**Background**

A machine-tool builder needs a ball screw with a flanged nut to feed a short slide. A servo motor turns the screw through a keyed pulley. The slide keeps the nut from turning, the motor's brake holds the slide, and limit switches end its travel. Way covers keep off large chips, but fine swarf and coolant get past them.

**Goals**

- Stroke of at least 70 mm, with dirt wiped off the screw at both ends of the nut over all of it.
- Thrust of 10 kN in either direction.
- No axial play, and no more than 1 N m of drag without load.
- Rapid travel at 25 m/min.
- Life of 10 million turns at full thrust.
- Lead accuracy to ISO 3408, class P5.
- 200 a year, spares included.

**Constraints**

- The drive gives up to 3,000 rpm and 20 N m at the screw, drag included. The thread is right-handed.
- Bearings stand at the drive end only. They are type 7205 on a 25 h6 seat, which reaches 94 mm from their shoulder towards the drive. A spacer brings the face of the KM5 locknut to 102 mm from the shoulder.
- The pulley has a 22 mm bore and a 6 mm key to DIN 6885. It sits on the last 35 mm of the shaft, which ends 152 mm from the shoulder.
- On the other side of the shoulder 260 mm is free, for the shaft and for the nut at both ends of its stroke.
- The slide is made for a flange to DIN 69051-5, size 32, shape B: 80 mm across, 62 mm over flats, 12 mm thick, with six M8 bolts on a 65 mm circle and a 50 g6 pilot 16 mm long.
- Everything behind the flange must pass through the slide's 50 mm bore.
- Grease comes through an M6 fitting in the flange's rim.

---

**Lead: between the motor's speed and its torque**

Rapid travel at 25 m/min with 3,000 rpm needs a lead of at least 25,000 / 3,000 = 8.3 mm. Torque sets the other limit. At 90% efficiency and with 0.6 N m kept for drag, 19.4 N m pushes 10 kN at a lead of up to 2π x 0.9 x 19.4 / 10 = 11 mm. I take the standard 10 mm. Full thrust then needs 10,000 x 0.010 / (2π x 0.9) = 17.7 N m, and rapid travel needs 2,500 rpm.

**One end in bearings, the other free**

The shaft reaches 234 mm past its bearing shoulder, and its track's root is 26.9 mm across. As a column fixed at one end it buckles at π²EI / 4L² = about 240 kN. Its first bending frequency, 0.56 √(EI/ρA) / L², is about 350 Hz, and the 0.14 kg of the end stop and its screws lower it to about 280 Hz, or 17,000 rpm. A second bearing would take up room and solve nothing. The free end also lets the nut be wound on.

With nothing on that end, a failed limit switch could let the nut run off it, spill its balls and free the slide from the motor's brake, which could hurt someone. A removable stop therefore sits there. At 46 mm across it catches the rear face of the plain half and still passes the slide's bore. Its hub keeps it 3.5 mm clear of the nut at the end of the stroke.

A nut that runs into the stop rubs it the way that unwinds a right-handed screw, so three M6 screws hold it off centre. The motor's full 20 N m pushes the nut with 2π x 0.9 x 20 / 10 = 11.3 kN. Screws of class 8.8 yield at 3 x 20.1 x 640 = 38,600 N.

**Getting the balls back inside a 50 mm bore**

The 6 mm balls run on a 33 mm circle. The nut's track is then cut to a radius of 19.5 mm, in a body of 24.85 mm radius.

- A return tube has to cross the turns that it bypasses. With a 6.35 mm bore and 0.5 mm walls it reaches 19.5 + 7.35 = 26.9 mm, too far for the slide's bore.
- A lengthwise return hole of 6.35 mm doesn't fit in the 5.3 mm of wall outside the track.

So each turn of balls gets its own deflector, set in a window of the nut. It lifts the balls 2.4 mm, over the shaft's crest, and drops them into the groove one lead back. They clear the 31.5 mm crest by 0.15 mm, and the channel's roof lies at 22.1 mm. An 8 mm ball would put that roof at 24.1 mm and leave less than 1 mm for steel and seal together.

I estimate a dynamic rating of 24 kN for three circuits, which gives (24/10)³ = 13.8 million turns. Two circuits come to about 17 kN and 5 million turns, so each direction of thrust gets three. They stand 120 degrees and 13.3 mm apart, which spreads the unloaded gaps round the shaft.

**Taking out the play**

A single nut with oversize balls has no play either, but each ball then touches at four points and slides at some of them. A spacer between two nuts must be ground to suit each set. I split the nut into two halves that meet at a ground seam, and wind one against the other. One degree shifts the tracks by 10/360 = 0.028 mm, so the drag is set by feel and measurement.

The tracks end up 0.06 mm out of step: 0.035 takes up the play and 0.025 gives an estimated 3.5 kN of preload. Each half carries thrust in one direction. The plain half passes its share through 400 mm² of seam, at 25 N/mm².

At 10 kN the track tries to unwind the plain half with 10,000 x 0.010 / 2π = 15.9 N m. Friction in the seam holds that from a coefficient of 0.07, which is little margin on greasy steel. Two M3 cone-point screws therefore stand in dimples of the spigot, spotted once the drag is right. With no friction at all each takes 15,900 / (2 x 21) = 380 N.

**The track and its steel**

Shaft and nut have a gothic arch of 3.17 mm radius, 0.528 of the ball. Under preload the ball bears at two points, near 45 degrees. The shaft's groove edges are rounded to R0.3 because returning balls roll over them.

Both halves and the shaft are 31CrMoV9. A quenched steel distorts, and its track must be ground to shape afterwards. Nitriding moves the steel little, so the track can be milled before hardening and lapped after it. At 200 a year that avoids thread grinding, but lapping corrects little of the lead.

**What each process asks for**

- The shaft is turned between centres, then milled, nitrided, ground and lapped. It has centre holes, a grinding relief and a round pocket where the track starts. The three M6 holes in its free end are masked from nitriding, which would make their threads brittle.
- The nut halves are turned, milled and drilled before hardening. The spigot is masked from nitriding, so that its dimples can be drilled later. Pilot and seam are ground. Chamfers of 1.5 mm blunt the ends of the track.
- The six deflectors are milled from 42CrMo4 bar and nitrided. Their channels are open from below, so that a ball cutter reaches them.
- The window seals are epoxy, cast flush over the deflectors. The first window opens into the pilot, so nothing may stand proud there. The steel over the channel is only 0.9 mm thick, too thin for screws.
- The two wipers are sintered from PA12 powder. At 400 a year a mould with a helical core isn't worth making.
- The end stop is turned from 42CrMo4 bar and drilled.

Bought parts are 102 balls of 6 mm, two M3 x 4 lock screws, four M4 x 6 wiper screws, three M6 x 25 cap screws for the end stop and an M6 x 6 plug for the grease port.

**Order of assembly**

1. Seat three deflectors in each half under a band, and lay in 17 balls a circuit. A sleeve keeps them in.
2. Fit the front wiper, then wind the shaft's free end into the flanged half, which pushes out the sleeve.
3. Wind on the plain half to 0.5 N m of drag, spot the dimples and fit the lock screws.
4. Run every circuit both ways, then pour the seals. Until then a deflector that catches can still be changed.
5. Wind in the rear wiper, and fit the wiper screws and the plug.
6. Screw the stop to the shaft's free end, with thread locker.

**Check against the brief**

- **Stroke, 70 mm:** met, with 78 mm. The rear wiper is fully on the shaft for 73 mm of it; beyond that it meets the bevel at the shaft's end.
- **Room, 260 mm:** met. With the nut at the far end of its stroke, 236 mm is used, and 253 mm with the end stop and its screws.
- **Thrust, 10 kN:** to be tested, because of the pressure between balls and track, an estimated 2,400 N/mm². The depth of nitriding that this needs has to be worked out first. The thread undercut, 22.7 mm across, sees only 10,000 / 405 = 25 N/mm² from thrust.
- **Play and drag:** to be tested on each screw. The setting of 0.5 N m includes the front wiper, and the rear one adds less than 0.1. By the handbook formula 3.5 kN of preload drags about 0.9 N m, so at this setting the preload may be nearer 2 kN. Even at 3.5 kN the unloaded half lets go at about 2.8 x 3.5 = 9.8 kN, so at full thrust one half carries everything.
- **Torque, 20 N m:** not shown yet. At the assumed efficiency of 90% it takes 17.7 + 0.6 = 18.3 N m. The drive needs at least 10,000 x 0.010 / (2π x 19.4) = 82%, so the efficiency has to be measured at full thrust.
- **Rapid travel, 25 m/min:** met for shaft speed, at 2,500 rpm. How the balls run through the deflectors is to be tested.
- **Life:** to be tested; 13.8 million turns rests on the estimated rating.
- **Class P5:** to be tested, and the least certain target, because the track is lapped and not ground. If the first shafts miss it, the track must be ground.
- **200 a year, spares included:** not shown. The processes are chosen for that number, but the hours for lapping and for setting the drag have to be worked out.
- **Wiping:** coverage met over 70 mm; how well it keeps out swarf and coolant is to be tested.
- **Interfaces:** met. Seat, thread, keyway, pilot, flange and grease port have the given sizes, and the body behind the pilot is 49.7 mm across. The track is right-handed. The thread has no slot for a tab washer, so the locknut is secured with thread locker.

The end stop holds against the motor's full torque, but a nut that runs into it at rapid travel hits harder, by an amount that depends on the masses of the slide and the motor. Whether the stop keeps the nut on even then is to be tested before release, because a nut that comes off could hurt someone.

One trade-off remains. The front wiper can't pass the bearing shoulder, so the nut must come off to change it. The hold of the deflectors is still open. Only the epoxy keeps them from moving outward, so the balls' push on them at 2,500 rpm has to be worked out, and the bond tested against it in coolant, before release.

design.py (build123d, millimetres) builds the pieces and their assembly, and ends with product, the parts list, where each made piece names the folder of its shop programs. Its other words: bodies: what moves as one, the first standing still; joins: how the copies of a body hold; joints: a tree, each at 0 in the pose drawn; flexible: thin and springy; order: each copy with the way it comes from, and how far; show: about six seconds of the product at work; stands: false if it is held, hung or bolted down; mounted: what a wall, door or bench holds; comes_out: pulls right out; spins: how it spins; bends: pressed aside as the other moves; part_of: the larger machine; in_place: wound, tied or threaded where it sits; yearly: how many are made in a year; spec: the ratings, loads, sizes and flows of such a product; lead: screwed in along its way.

FILE: design.py
"""Ball screw 32 x 10, right-handed, with a flanged, preloaded double nut and internal ball returns."""
from math import cos, pi, radians, sin, sqrt

from build123d import *

# Round pieces lie along their own z; angles about it count from the top towards the front.

# Ball track
LEAD = 10
BALL_D, BALL_CIRCLE_D = 6, 33
ARCH_R, CONTACT_ANGLE = 3.17, 45  # gothic arch, 0.528 of the ball
CONTACT_CLIMB = 5  # the helix and the working thrust move the contact so many degrees up the flank
FLANK_PLAY = 0.018  # along the screw: each ball bears at two points, clear of the other flanks
ROOT_R, CREST_R = 2.5, 0.3  # the root clears the ball; returning balls roll over the rounded edges of the crest
ARCH_RADIAL = (ARCH_R - BALL_D / 2) * cos(radians(CONTACT_ANGLE - CONTACT_CLIMB))
ARCH_AXIAL = (ARCH_R - BALL_D / 2) * sin(radians(CONTACT_ANGLE - CONTACT_CLIMB)) - FLANK_PLAY
ARCH_TIP, ARCH_SIDE = sqrt(ARCH_R**2 - ARCH_AXIAL**2) - ARCH_RADIAL, sqrt(ARCH_R**2 - ARCH_RADIAL**2) - ARCH_AXIAL
CIRCUITS, BALLS = 3, 17  # circuits in a half, balls in a circuit with one ball's gap

# Shaft, from the drive end
SHAFT_D, SHAFT_L, SHOULDER = 31.5, 386, 152
DRIVE_D, DRIVE_L = 22, 35
KEY_W, KEY_L, KEY_DEPTH, KEY_Z, KEY_ANGLE = 6, 32, 3.5, 18.5, 98  # DIN 6885 keyway
JOURNAL_D, JOURNAL_Z = 25 - 0.006, 58  # h6 seat for 7205 bearings
THREAD_D, THREAD_PITCH, THREAD_END, UNDERCUT_D = 25, 1.5, 52, 22.7  # M25 x 1.5 for a KM5 locknut; DIN 76 undercut without its radii
RELIEF_W, RELIEF_DEPTH = 2.5, 0.3  # DIN 509 grinding relief without its radii
CENTRE = [(4.25, 0), (2, 3.9), (2, 7.4), (0, 8.6)]  # (r, depth) of a centre hole DIN 332-A 4 x 8.5
GROOVE_START, RUN_OUT_R, RUN_OUT_DEPTH = 157, 4, 2.4  # the track ends in a round pocket
END_BEVEL = 4.25  # takes the feather edge off the last turn
CHAMFER, EDGE, BREAK, FILLET = 1, 0.4, 0.2, 0.6

# End stop on the shaft's free end: it passes the slide's bore and catches the nut's rear face
STOP_D, STOP_T = 46, 8
STOP_HUB_D, STOP_HUB_L = 26, 5  # the hub clears the rear wiper's lips and leaves the nut its stroke
STOP_L = STOP_HUB_L + STOP_T
STOP_SCREW_D, STOP_SCREW_L, STOP_SCREW_PITCH = 6, 25, 1  # ISO 4762
STOP_HEAD_D, STOP_SOCKET, STOP_HOLE_D, STOP_TAP_DEPTH = 10, 5, 6.6, 14
STOP_HOLES = [Rot(0, 0, KEY_ANGLE + a) * Pos(8.5, 0, 0) for a in (60, 180, 300)]  # between centre hole and track, clear of the bevel

# Nut, from the front of the collar; pilot and flange to DIN 69051-5, size 32, shape B
NUT_Z, STROKE = 176.5, (-13, 65)  # its place on the shaft, and its travel from there
COLLAR_L, FLANGE_D, FLANGE_T, FLATS = 7, 80, 12, 62
FLANGE_BACK = COLLAR_L + FLANGE_T
BOLT_D, BOLT_CIRCLE_D, BOLT_ANGLES = 9, 65, (45, 90, 135, 225, 270, 315)
PILOT_D, PILOT_L, BODY_D = 50 - 0.02, 16, 49.7  # g6 pilot
SEAM, PLAIN_L = 80, 66
PILOT_END = FLANGE_BACK + PILOT_L
BORE_D, BORE_CHAMFER = 34.5, 1.5  # the chamfers blunt the ends of the track
PORT_D, PORT_DEPTH, PORT_ANGLE, PASSAGE_D, PLUG_L = 6, 8, 247.5, 5, 6  # M6 grease port
PORT_Z = COLLAR_L + FLANGE_T / 2
SUNK = 0.4  # wiper screws and plug lie this far under the surface

# Joint: the halves are wound against each other at the seam until the drag is right, and locked there
SPREAD = 0.06  # offset of their tracks: 0.035 takes up the play, 0.025 is about 3.5 kN of preload
SOCKET_D, SOCKET_L, SPIGOT_PLAY = 43, 4, 0.1  # the play lets each half centre on its own balls
SPIGOT_D, SPIGOT_END = SOCKET_D - SPIGOT_PLAY, SEAM + SOCKET_L - BREAK
LOCK_D, LOCK_MOUTH, LOCK_ANGLES = 3, 3.3, (96, 276)
LOCK_Z = 2.2
LOCK_L, LOCK_PITCH, LOCK_TIP = 4, 0.5, 0.75  # ISO 4027 cone point
DIMPLE_D, DIMPLE_PILOT = LOCK_D - LOCK_PITCH, 1  # spotted into the spigot through the tapped holes once the drag is set
LOCK_R = (SPIGOT_D - DIMPLE_D + LOCK_TIP) / 2 + LOCK_L

# Windows and deflectors; heights count from the screw's axis
WINDOW_W, WINDOW_L, WINDOW_SLANT = 14, 31, 30
WINDOW_Z, WINDOW_ANGLE = 36, 185
WINDOW_STEP, HALF_STEP = LEAD + LEAD / CIRCUITS, 6 * LEAD + SPREAD
PLAIN_WINDOW_Z = WINDOW_Z + HALF_STEP - SEAM
THROAT_W, THROAT_R = 18, 5.5  # under two seats the window narrows, and leaves a wall to the next circuit
THROAT_H, FOOT_H, SEAT_H, BACK_H, BOND = 10, 12, 19, 23, 0.03
BELLY_R = SHAFT_D / 2 + 0.5
RIB_L, RIB_W = 12, 1.6
RIB_X = (WINDOW_L - WINDOW_W) / 2 * sin(radians(WINDOW_SLANT))
RIB_Y = (WINDOW_L - WINDOW_W) / 2 * cos(radians(WINDOW_SLANT))
BACK_W = 2 * RIB_Y + RIB_W
CHANNEL_D, CHANNEL_REACH, RETURN_ANGLE, LIFT = 6.35, 55, 45, 2.4
MOUTH_ANGLE, LEAD_IN = 47, 15  # from each mouth the track tapers from the channel's size to the ball's
FLARES = [(side * 3.7, side * 13.8, 11.3) for side in (1, -1)]  # centres of the hollows that blunt and flare the channel's mouths

# Finger wipers
RECESS_D = 40.5
FRONT_RECESS, REAR_FLOOR = 7, PLAIN_L - 9
WIPER_L, WIPER_D, RIM_T, WEB_T, WEB_PLAY = 7.5, RECESS_D - 0.4, 1.5, 1, 0.4
FINGER_T, SLIT_W, LIP_T, LIP_PRESS = 0.8, 0.5, 1, 0.2  # drawn free: the shaft springs each lip out by LIP_PRESS
NOTCHES, NOTCH_W, NOTCH_DEPTH = 16, 1.6, 0.8
SCREW_D, SCREW_L, SCREW_MOUTH, SCREW_Z = 4, 6, 4.8, 3.5
KEYHOLE_D = SCREW_D + 0.2  # the screws' tips stand in holes of the rim: they key it and don't squeeze it
FRONT_SCREWS, REAR_SCREWS = (PORT_ANGLE - 180, PORT_ANGLE), LOCK_ANGLES

ON_FLOOR = (Align.CENTER, Align.CENTER, Align.MIN)


def radial(z, angle, r=0):
    """A place at radius r whose z points outward and whose x runs along the screw."""
    return Rot(0, 0, angle) * Plane((r, 0, z), x_dir=(0, 0, 1), z_dir=(1, 0, 0)).location


def windows(first):
    """Height and angle of each window of a nut half."""
    return [(first + i * WINDOW_STEP, WINDOW_ANGLE + i * 360 / CIRCUITS) for i in range(CIRCUITS)]


def track_phase(first):
    """Height at which the track passes angle 0: each window is centred on a crest."""
    return (first + LEAD / 2 - LEAD * WINDOW_ANGLE / 360) % LEAD


def track_angle(z, phase):
    return (z - phase) * 360 / LEAD


def along_track(z, phase):
    """Screws a thing from angle 0 along the track to the height z."""
    return Pos(0, 0, z) * Rot(0, 0, track_angle(z, phase))


def ball_centre(angle):
    """A point of the closed circuit, in its window's frame: helix outside the window, S-curve over the crest inside."""
    t = max(-1, min(1, angle / RETURN_ANGLE))
    r = BALL_CIRCLE_D / 2 + LIFT * (1 - abs(t) ** 3) ** 2
    return Vector(LEAD * (angle / 360 - sin(t * pi / 2) / 2), -r * sin(radians(angle)), r * cos(radians(angle)))


def across_circuit(angle):
    """The plane square to the balls' way."""
    heading = ball_centre(angle + 0.1) - ball_centre(angle - 0.1)
    return Plane(ball_centre(angle), x_dir=Vector(0, 0, 1).cross(heading), z_dir=heading)


def track_section():
    """The shaft's and the nut's gothic arch, face to face."""
    r = BALL_CIRCLE_D / 2
    tips = [(r - ARCH_TIP, 0), (r, ARCH_SIDE), (r + ARCH_TIP, 0), (r, -ARCH_SIDE)]
    with BuildSketch() as section:
        with BuildLine():
            for i in range(4):
                RadiusArc(tips[i - 1], tips[i], ARCH_R)
        make_face()
        fillet(vertices().group_by(Axis.Y)[1], ROOT_R)
    return section.sketch


def groove_section():
    """The shaft's arch, rounded out into the crest."""
    with BuildSketch() as section:
        add(track_section())
        with Locations((SHAFT_D / 2 + 0.01, 0)):
            Rectangle(BALL_D, LEAD - 2, align=(Align.MIN, Align.CENTER))
        fillet(vertices().sort_by_distance((SHAFT_D / 2, 0))[2:4], CREST_R)
    return section.sketch


def one_turn(section):
    with BuildPart() as turn:
        with BuildLine() as path:
            Helix(LEAD, LEAD, BALL_CIRCLE_D / 2)
        sweep(Plane.XZ * section, path.line, is_frenet=True)
    return turn.part


def track(section, start, end, phase):
    """The turns of the ball track from start to beyond end."""
    turn = one_turn(section)
    return [along_track(z, phase) * turn for z in range(start, round(end) + BALL_D, LEAD)]


def shaft_outline():
    """(r, z) from the drive end."""
    drive, journal, undercut, crest = DRIVE_D / 2, JOURNAL_D / 2, UNDERCUT_D / 2, SHAFT_D / 2
    return [(drive - CHAMFER, 0), (drive, CHAMFER), (drive, DRIVE_L), (journal, DRIVE_L + THREAD_PITCH),
            (journal, THREAD_END), (undercut, THREAD_END + 2), (undercut, JOURNAL_Z - CHAMFER), (journal, JOURNAL_Z),
            (journal, SHOULDER - RELIEF_W), (journal - RELIEF_DEPTH, SHOULDER - RELIEF_W / 2), (journal - RELIEF_DEPTH, SHOULDER),
            (crest - EDGE, SHOULDER), (crest, SHOULDER + EDGE), (crest, SHAFT_L - CHAMFER), (crest - CHAMFER, SHAFT_L)]


def make_shaft():
    phase = track_phase(NUT_Z + WINDOW_Z)
    with BuildPart() as shaft:
        with BuildSketch(Plane.XZ):
            Polygon(*reversed(CENTRE), *shaft_outline(), *[(r, SHAFT_L - z) for r, z in CENTRE], align=None)
        revolve(axis=Axis.Z)
        with BuildSketch(radial(KEY_Z, KEY_ANGLE, DRIVE_D / 2)):
            SlotOverall(KEY_L, KEY_W)
        extrude(amount=-KEY_DEPTH, mode=Mode.SUBTRACT)
        for turn in track(groove_section(), GROOVE_START, SHAFT_L, phase):  # milled in one set-up, nitrided and lapped
            add(turn, mode=Mode.SUBTRACT)
        with Locations(along_track(GROOVE_START, phase) * Pos(SHAFT_D / 2 - RUN_OUT_DEPTH + RUN_OUT_R, 0)):
            Sphere(RUN_OUT_R, mode=Mode.SUBTRACT)
        with Locations(*[Pos(0, 0, SHAFT_L) * place for place in STOP_HOLES]):
            CounterSinkHole(STOP_SCREW_D / 2, STOP_SCREW_D / 2 + EDGE, STOP_TAP_DEPTH, 90)
        split(bisect_by=Plane(radial(SHAFT_L - END_BEVEL, KEY_ANGLE, SHAFT_D / 2) * Rot(0, 45, 0)), keep=Keep.BOTTOM)
    return shaft.part


def flanged_outlines():
    """(r, z) of the outside, the inside and the rounded corners, from the collar."""
    pilot, rim, body, spigot, bore, recess = PILOT_D / 2, FLANGE_D / 2, BODY_D / 2, SPIGOT_D / 2, BORE_D / 2, RECESS_D / 2
    outside = [(pilot - EDGE, 0), (pilot, EDGE), (pilot, COLLAR_L), (rim - EDGE, COLLAR_L), (rim, COLLAR_L + EDGE),
               (rim, FLANGE_BACK - EDGE), (rim - EDGE, FLANGE_BACK), (pilot - RELIEF_DEPTH, FLANGE_BACK),
               (pilot - RELIEF_DEPTH, FLANGE_BACK + RELIEF_W / 2), (pilot, FLANGE_BACK + RELIEF_W),
               (pilot, PILOT_END), (body, PILOT_END + BREAK), (body, SEAM - BREAK), (body - BREAK, SEAM),
               (spigot + RELIEF_DEPTH, SEAM), (spigot, SEAM + RELIEF_DEPTH), (spigot, SPIGOT_END - BREAK), (spigot - BREAK, SPIGOT_END)]
    inside = [(recess + EDGE, 0), (recess, EDGE), (recess, FRONT_RECESS), (bore + BORE_CHAMFER, FRONT_RECESS),
              (bore, FRONT_RECESS + BORE_CHAMFER), (bore, SPIGOT_END - BORE_CHAMFER), (bore + BORE_CHAMFER, SPIGOT_END)]
    return outside, inside, [(pilot, COLLAR_L), (recess, FRONT_RECESS)]


def plain_outlines():
    """(r, z) of the outside, the inside and the rounded corners, from the seam."""
    body, socket, bore, recess = BODY_D / 2, SOCKET_D / 2, BORE_D / 2, RECESS_D / 2
    outside = [(body - BREAK, 0), (body, BREAK), (body, PLAIN_L - EDGE), (body - EDGE, PLAIN_L)]
    inside = [(socket + EDGE, 0), (socket, EDGE), (socket, SOCKET_L), (bore + BORE_CHAMFER, SOCKET_L), (bore, SOCKET_L + BORE_CHAMFER),
              (bore, REAR_FLOOR - BORE_CHAMFER), (bore + BORE_CHAMFER, REAR_FLOOR), (recess, REAR_FLOOR),
              (recess, PLAIN_L - EDGE), (recess + EDGE, PLAIN_L)]
    return outside, inside, [(socket, SOCKET_L), (recess, REAR_FLOOR)]


def throat(play=0):
    """The window's outline under its seats."""
    with BuildSketch() as outline:
        SlotOverall(WINDOW_L - 2 * play, WINDOW_W - 2 * play, rotation=90 - WINDOW_SLANT)
        Rectangle(THROAT_W - 2 * play, WINDOW_L, mode=Mode.INTERSECT)
        corners = vertices().group_by(Axis.X)
        fillet(corners[0] + corners[-1], THROAT_R - play)
    return outline.sketch


def window(height, play=0):
    """The throat from a height up to the seats, and the slanted oblong from there outward."""
    with BuildPart() as prism:
        with BuildSketch(Plane.XY.offset(SEAT_H)):
            SlotOverall(WINDOW_L - 2 * play, WINDOW_W - 2 * play, rotation=90 - WINDOW_SLANT)
        extrude(amount=FLATS / 2 - SEAT_H)
        with BuildSketch(Plane.XY.offset(SEAT_H)):
            add(throat(play))
        extrude(amount=height - SEAT_H)
    return prism.part


def lead_in():
    """The taper in which a ball takes up its load."""
    with BuildPart() as taper:
        for share in (-0.4, 0, 0.4, 0.8, 1.2):
            with BuildSketch(across_circuit(MOUTH_ANGLE + share * LEAD_IN)):
                with Locations(Rot(0, 0, -90)):
                    Circle((CHANNEL_D - share * (CHANNEL_D - BALL_D)) / 2)
        loft()
    return taper.part


def nut_half(outside, inside, corners, length, first, screw_z, screw_angles):
    """What both halves have: turned body, ball track, windows, lead-ins and the holes of the wiper screws."""
    with BuildPart() as half:
        with BuildSketch(Plane.XZ):
            Polygon(*outside, *reversed(inside), align=None)
            fillet([vertices().sort_by_distance(corner)[0] for corner in corners], FILLET)
        revolve(axis=Axis.Z)
        for turn in track(track_section(), -BALL_D, length, track_phase(first)):
            add(turn, mode=Mode.SUBTRACT)
        for cut in (window(THROAT_H), lead_in(), Rot(0, 0, 180) * lead_in()):
            with Locations(*[radial(*w) for w in windows(first)]):
                add(cut, mode=Mode.SUBTRACT)
        with Locations(*[radial(screw_z, a, PILOT_D / 2) for a in screw_angles]):
            CounterSinkHole(SCREW_D / 2, SCREW_MOUTH / 2, SCREW_L, 90)
    return half.part


def make_flanged_nut():
    with BuildPart() as nut:
        add(nut_half(*flanged_outlines(), SPIGOT_END, WINDOW_Z, FRONT_RECESS - SCREW_Z, FRONT_SCREWS))
        Box(FLATS, 2 * FLANGE_D, 3 * SEAM, mode=Mode.INTERSECT)
        with Locations(*[Rot(0, 0, a) * Pos(BOLT_CIRCLE_D / 2, 0, COLLAR_L) * Rot(180, 0, 0) for a in BOLT_ANGLES]):
            CounterSinkHole(BOLT_D / 2, BOLT_D / 2 + EDGE, FLANGE_T, 90)
        with Locations(radial(PORT_Z, PORT_ANGLE, FLANGE_D / 2)):
            CounterSinkHole(PORT_D / 2, PORT_D / 2 + EDGE, PORT_DEPTH, 90)
            Hole(PASSAGE_D / 2, FLANGE_D / 2)
        with Locations(*[radial(SEAM + LOCK_Z, a, SPIGOT_D / 2) for a in LOCK_ANGLES]):
            CounterSinkHole(DIMPLE_PILOT / 2, DIMPLE_D / 2, DIMPLE_PILOT, 90)
    return nut.part


def make_plain_nut():
    with BuildPart() as nut:
        add(nut_half(*plain_outlines(), PLAIN_L, PLAIN_WINDOW_Z, REAR_FLOOR + SCREW_Z, REAR_SCREWS))
        with Locations(*[radial(LOCK_Z, a, BODY_D / 2) for a in LOCK_ANGLES]):
            CounterSinkHole(LOCK_D / 2, LOCK_MOUTH / 2, LOCK_L, 90)
    return nut.part


def return_channel():
    """A round roof on upright walls, along the balls' way over the crest."""
    r = CHANNEL_D / 2
    with BuildPart() as channel:
        for angle in range(-CHANNEL_REACH, CHANNEL_REACH + 1, 5):
            with BuildSketch(across_circuit(angle)):
                with BuildLine():
                    Polyline((-r, 0), (-r, -BALL_D), (r, -BALL_D), (r, 0))
                    ThreePointArc((r, 0), (0, r), (-r, 0))
                make_face()
        loft()
    return channel.part


def deflector_back():
    """The deflector's outer side: a flat back with sloping ends and two ribs, flush with the nut."""
    with BuildPart() as back:
        with BuildSketch(Plane.YZ):
            Trapezoid(BACK_W + 2 * BACK_H, BACK_H, 45, align=(Align.CENTER, Align.MIN))
        extrude(amount=WINDOW_L / 2, both=True)
        with Locations((RIB_X, RIB_Y, BACK_H), (-RIB_X, -RIB_Y, BACK_H)):
            Box(RIB_L, RIB_W, BODY_D / 2 - BACK_H, align=ON_FLOOR)
        Cylinder(BODY_D / 2, WINDOW_L, rotation=(0, 90, 0), mode=Mode.INTERSECT)
    return back.part


def make_deflector():
    with BuildPart() as deflector:
        add(window(FOOT_H, BOND))
        add(deflector_back(), mode=Mode.INTERSECT)
        Cylinder(BELLY_R, WINDOW_L, rotation=(0, 90, 0), mode=Mode.SUBTRACT)
        add(return_channel(), mode=Mode.SUBTRACT)
        with Locations(*FLARES):
            Sphere(CHANNEL_D / 2, mode=Mode.SUBTRACT)
    return deflector.part


def make_window_seal():
    with BuildPart() as seal:
        add(window(FOOT_H))
        Cylinder(BODY_D / 2, WINDOW_L, rotation=(0, 90, 0), mode=Mode.INTERSECT)
        add(deflector_back(), mode=Mode.SUBTRACT)
    return seal.part


def screw_form(play):
    """Two turns of the shaft, with radial play."""
    turns = track(Pos(play, 0) * groove_section(), -LEAD // 2, WIPER_L, 0)
    with BuildPart() as form:
        Cylinder(SHAFT_D / 2 + play, 6 * LEAD)
        for turn in turns:
            add(turn, mode=Mode.SUBTRACT)
    return form.part


def make_wiper():
    """A notched rim, a web that runs close to the shaft, and a crown of fingers whose lips press on crest and groove."""
    inner, rim = SHAFT_D / 2 + WEB_PLAY + BREAK, WIPER_D / 2
    outer, lip = inner + FINGER_T, WIPER_L - LIP_T
    holes = [*[track_angle(FRONT_RECESS, track_phase(WINDOW_Z)) - a for a in FRONT_SCREWS],
             *[a - track_angle(REAR_FLOOR, track_phase(PLAIN_WINDOW_Z)) for a in REAR_SCREWS]]
    with BuildPart() as wiper:
        with BuildSketch(Plane.XZ):
            Polygon((0, 0), (rim - FILLET, 0), (rim, FILLET), (rim, WIPER_L), (rim - RIM_T, WIPER_L), (rim - RIM_T, WEB_T), (outer, WEB_T),
                    (outer, WIPER_L), (0, WIPER_L), (0, lip), (inner, lip), (inner, WEB_T), (0, WEB_T), align=None)
        revolve(axis=Axis.Z)
        for play, side in ((WEB_PLAY, Keep.BOTTOM), (-LIP_PRESS, Keep.TOP)):
            add(screw_form(play).split(Plane.XY.offset(SCREW_Z), side), mode=Mode.SUBTRACT)
        with BuildSketch(Plane.XY.offset(WEB_T)):
            with PolarLocations(outer + BREAK, NOTCHES):
                Rectangle(BALL_D, SLIT_W, align=(Align.MAX, Align.CENTER))
        extrude(amount=WIPER_L, mode=Mode.SUBTRACT)
        with BuildSketch(Plane.XY.offset(WIPER_L)):
            with PolarLocations(rim - RIM_T / 2, NOTCHES):
                Rectangle(RIM_T + EDGE, NOTCH_W)
        extrude(amount=-NOTCH_DEPTH, mode=Mode.SUBTRACT)
        with Locations(*[radial(SCREW_Z, a, rim) for a in holes]):
            Hole(KEYHOLE_D / 2, RIM_T + EDGE)
    return wiper.part


def make_ball():
    with BuildPart() as ball:
        Sphere(BALL_D / 2)
    return ball.part


def make_set_screw(d, length, tip=None):
    with BuildPart() as screw:
        with BuildSketch():
            Circle(d / 2)
        extrude(amount=-length)
        chamfer(screw.edges().sort_by(Axis.Z)[0], (d - tip) / 2 if tip else d / 9)
        with BuildSketch():
            RegularPolygon(d / 4, 6, major_radius=False)
        extrude(amount=-0.4 * d, mode=Mode.SUBTRACT)
    return screw.part


def make_end_stop():
    """A disc on a hub, from the shaft's end."""
    hub, rim = STOP_HUB_D / 2, STOP_D / 2
    with BuildPart() as stop:
        with BuildSketch(Plane.XZ):
            Polygon((0, 0), (hub, 0), (hub, STOP_HUB_L), (rim - EDGE, STOP_HUB_L), (rim, STOP_HUB_L + EDGE),
                    (rim, STOP_L - EDGE), (rim - EDGE, STOP_L), (0, STOP_L), align=None)
        revolve(axis=Axis.Z)
        with Locations(*STOP_HOLES):
            Hole(STOP_HOLE_D / 2)
    return stop.part


def make_stop_screw():
    """A cap screw, from the underside of its head."""
    with BuildPart() as screw:
        with BuildSketch():
            Circle(STOP_SCREW_D / 2)
        extrude(amount=-STOP_SCREW_L)
        with BuildSketch():
            Circle(STOP_HEAD_D / 2)
        extrude(amount=STOP_SCREW_D)
        with BuildSketch(Plane.XY.offset(STOP_SCREW_D)):
            RegularPolygon(STOP_SOCKET / 2, 6, major_radius=False)
        extrude(amount=-STOP_SCREW_D / 2, mode=Mode.SUBTRACT)
    return screw.part


# Places in the product: the halves push each other apart at the seam, onto opposite flanks
SHAFT = Plane((0, 0, FLATS / 2), x_dir=(0, 0, 1), z_dir=(1, 0, 0)).location
FLANGED = SHAFT * Pos(0, 0, NUT_Z - SPREAD / 2)
PLAIN = FLANGED * Pos(0, 0, SEAM)
RETURNS = [half * radial(*w) for half, first in ((FLANGED, WINDOW_Z), (PLAIN, PLAIN_WINDOW_Z)) for w in windows(first)]
CIRCUIT = Spline(*[ball_centre(a) for a in range(-180, 180, 5)], periodic=True)
BALL_PLACES = [place * Pos(CIRCUIT @ (i / BALLS)) for place in RETURNS for i in range(BALLS)]

if __name__ == "__main__":
    deflector, seal, wiper, ball = make_deflector(), make_window_seal(), make_wiper(), make_ball()
    lock, screw, screw_r = make_set_screw(LOCK_D, LOCK_L, LOCK_TIP), make_set_screw(SCREW_D, SCREW_L), BODY_D / 2 - SUNK
    stop_screw = make_stop_screw()
    assembly = Compound(children=[
        SHAFT * make_shaft(),  # Shaft-1
        FLANGED * make_flanged_nut(),  # Flanged nut-1
        PLAIN * make_plain_nut(),  # Plain nut-1
        *[PLAIN * radial(LOCK_Z, a, LOCK_R) * lock for a in LOCK_ANGLES],  # Lock screw
        *[place * deflector for place in RETURNS],  # Deflector
        *[place * seal for place in RETURNS],  # Window seal
        *[place * ball for place in BALL_PLACES],  # Ball
        FLANGED * along_track(FRONT_RECESS, track_phase(WINDOW_Z)) * Rot(180, 0, 0) * wiper,  # Wiper-1
        PLAIN * along_track(REAR_FLOOR, track_phase(PLAIN_WINDOW_Z)) * wiper,  # Wiper-2
        *[FLANGED * radial(FRONT_RECESS - SCREW_Z, a, screw_r) * screw for a in FRONT_SCREWS],  # Wiper screw
        *[PLAIN * radial(REAR_FLOOR + SCREW_Z, a, screw_r) * screw for a in REAR_SCREWS],  # Wiper screw
        FLANGED * radial(PORT_Z, PORT_ANGLE, FLANGE_D / 2 - SUNK) * make_set_screw(PORT_D, PLUG_L),  # Port plug-1
        SHAFT * Pos(0, 0, SHAFT_L) * make_end_stop(),  # End stop-1
        *[SHAFT * Pos(0, 0, SHAFT_L + STOP_L) * place * stop_screw for place in STOP_HOLES],  # Stop screw
    ])


def outward(place):
    return list(place.z_axis.direction)


def fill_half(half, first):
    """Steps that seat a half's deflectors dry, under a band, and lay its balls from the bore."""
    steps = [{"put": [half]}]
    for i in range(first, first + CIRCUITS):
        steps.append({"put": [f"Deflector-{i + 1}"], "from": outward(RETURNS[i]), "travel": 30})
    for i in sorted(range(first * BALLS, (first + CIRCUITS) * BALLS), key=lambda i: abs(i % BALLS - BALLS / 2)):
        _, y, z = SHAFT.position - BALL_PLACES[i].position
        steps.append({"put": [f"Ball-{i + 1}"], "path": [[0, y, z], [SEAM, 0, 0]]})
    return steps


TRACK_STEEL = "nitriding steel 31CrMoV9"  # quenched Cf53 and 16MnCr5 would need a thread grinder
ON_AXIS = list(SHAFT.position)
EACH_RETURN = range(1, len(RETURNS) + 1)
IN_NUT = {"Flanged nut": 1, "Plain nut": 1, "Lock screw": len(LOCK_ANGLES), "Deflector": len(RETURNS), "Window seal": len(RETURNS),
          "Ball": len(BALL_PLACES), "Wiper": 2, "Wiper screw": len(FRONT_SCREWS + REAR_SCREWS), "Port plug": 1}
STOP_SCREWS = [f"Stop screw-{i + 1}" for i in range(len(STOP_HOLES))]
TURNS = [travel * 360 / LEAD for travel in STROKE]
product = {
    "name": "Ball screw 32 x 10 with flanged double nut",
    "yearly": 200,
    "pieces": {
        "Shaft": {"folder": "shaft", "material": TRACK_STEEL, "finish": "polished steel"},
        "Flanged nut": {"folder": "flanged_nut", "material": TRACK_STEEL, "finish": "steel"},
        "Plain nut": {"folder": "plain_nut", "material": TRACK_STEEL, "finish": "steel"},
        "Deflector": {"folder": "deflector", "material": "alloy steel 42CrMo4", "finish": "steel"},
        "Window seal": {"folder": "window_seal", "material": "cast epoxy", "finish": "#77787a plastic"},
        "Wiper": {"folder": "wiper", "material": "PA12", "finish": "#3f6fb5 plastic", "flexible": True},
        "End stop": {"folder": "end_stop", "material": "alloy steel 42CrMo4", "finish": "steel"},
        "Ball": {"bought": f"BALL {BALL_D}"},  # 100Cr6, grade 10, a size lot chosen to suit the measured tracks
        "Lock screw": {"bought": f"cone-point set screw ISO 4027 M{LOCK_D}x{LOCK_L}", "material": "steel", "finish": "blackened steel",
                       "threads": [{"male": True, "d": LOCK_D, "pitch": LOCK_PITCH, "from": [0, 0, 0], "to": [0, 0, (LOCK_D - LOCK_TIP) / 2 - LOCK_L]}]},
        "Wiper screw": {"bought": f"ISO4026 M{SCREW_D}x{SCREW_L}", "finish": "blackened steel"},
        "Port plug": {"bought": f"ISO4026 M{PORT_D}x{PLUG_L}", "finish": "blackened steel"},
        "Stop screw": {"bought": f"socket head cap screw ISO 4762 M{STOP_SCREW_D}x{STOP_SCREW_L}", "material": "steel", "finish": "blackened steel",
                       "threads": [{"male": True, "d": STOP_SCREW_D, "pitch": STOP_SCREW_PITCH, "from": [0, 0, 0], "to": [0, 0, -STOP_SCREW_L]}]},
    },
    "bodies": {"shaft": ["Shaft-1", "End stop-1", *STOP_SCREWS], "nut": [f"{piece}-{i + 1}" for piece, count in IN_NUT.items() for i in range(count)]},
    "joins": [*[[f"{piece}-{i}", "Flanged nut-1" if i <= CIRCUITS else "Plain nut-1", "glue"]
                for piece in ("Deflector", "Window seal") for i in EACH_RETURN],
              *[[f"Window seal-{i}", f"Deflector-{i}", "glue"] for i in EACH_RETURN],
              # Screws and plug are locked and sealed with a thread locker that a key undoes
              *[[f"Wiper screw-{i + 1}", "Flanged nut-1" if i < len(FRONT_SCREWS) else "Plain nut-1", "glue"] for i in range(IN_NUT["Wiper screw"])],
              ["Lock screw-1", "Plain nut-1", "glue"], ["Lock screw-2", "Plain nut-1", "glue"], ["Port plug-1", "Flanged nut-1", "glue"],
              *[[name, "Shaft-1", "glue"] for name in STOP_SCREWS]],
    "bends": [["Wiper-1", "Shaft-1"], ["Wiper-2", "Shaft-1"]],
    # No self-locking: the machine's limits end the stroke short of the end stop, and its motor or brake holds the load.
    # The nut comes out only once the end stop is unscrewed
    "joints": [{"name": "screw", "type": "screw", "on": "shaft", "moves": "nut", "at": ON_AXIS, "axis": [1, 0, 0],
                "pitch": LEAD, "range": TURNS, "comes_out": True}],
    "order": [
        *fill_half("Flanged nut-1", 0),
        {"put": ["Wiper-1"], "from": [-1, 0, 0], "travel": 20},
        # A sleeve keeps each half's balls in until the shaft pushes it out
        {"put": ["Shaft-1"], "from": [-1, 0, 0], "travel": 220, "lead": LEAD, "at": ON_AXIS},
        {"group": "plain half", "steps": fill_half("Plain nut-1", CIRCUITS)},
        {"put": ["@plain half"], "from": [1, 0, 0], "travel": 140, "lead": LEAD, "at": ON_AXIS},  # wound by a split collar to 0.5 N m of drag
        *[{"put": [f"Lock screw-{i}"], "from": outward(SHAFT * radial(0, a)), "travel": 20} for i, a in enumerate(LOCK_ANGLES, 1)],
        # The windows are potted, and the deflectors bonded with them, once every circuit has run freely both ways
        *[{"put": [f"Window seal-{i}"], "in_place": "poured"} for i in EACH_RETURN],
        {"put": ["Wiper-2"], "from": [1, 0, 0], "travel": 80, "lead": LEAD, "at": ON_AXIS},
        *[{"put": [f"Wiper screw-{i}"], "from": outward(SHAFT * radial(0, a)), "travel": 25}
          for i, a in enumerate(FRONT_SCREWS + REAR_SCREWS, 1)],
        {"put": ["Port plug-1"], "from": outward(SHAFT * radial(0, PORT_ANGLE)), "travel": 20},
        {"put": ["End stop-1"], "from": [1, 0, 0], "travel": 40},
        *[{"put": [name], "from": [1, 0, 0], "travel": 40} for name in STOP_SCREWS],
    ],
    # The machine's bearings let the shaft turn and its slide keeps the nut from turning
    "spins": {"axis": [1, 0, 0], "at": ON_AXIS},
    "show": [{"move": {"screw": angle, "spin": -angle}, "seconds": seconds} for angle, seconds in ((TURNS[1], 2.7), (TURNS[0], 3), (0, 0.8))],
    "stands": False, "mounted": ["Shaft-1"], "part_of": "machine tool feed axis",  # the flange is bolted to the slide too
    "spec": {"size": [SHAFT_L + STOP_L + STOP_SCREW_D, FLANGE_D, FLATS], "grams": 3200,
             "mates": [["Flanged nut-1", "ball nut 32"], ["Flanged nut-1", "M6"], ["Shaft-1", "keyed shaft 22", [KEY_Z, 0, FLATS / 2], [1, 0, 0]],
                       ["Shaft-1", "KM 5 thread"], ["Shaft-1", "shaft seat 7205"]],
             "loads": [{"on": "Flanged nut-1", "newtons": 10000, "way": [1, 0, 0]}, {"joint": "screw", "newton_metres": 18}],
             "work": [{"drive": "screw", "by": "motor", "out": "screw", "travel": STROKE[1] - STROKE[0], "newtons": 10000, "rated": 18000}]},
}
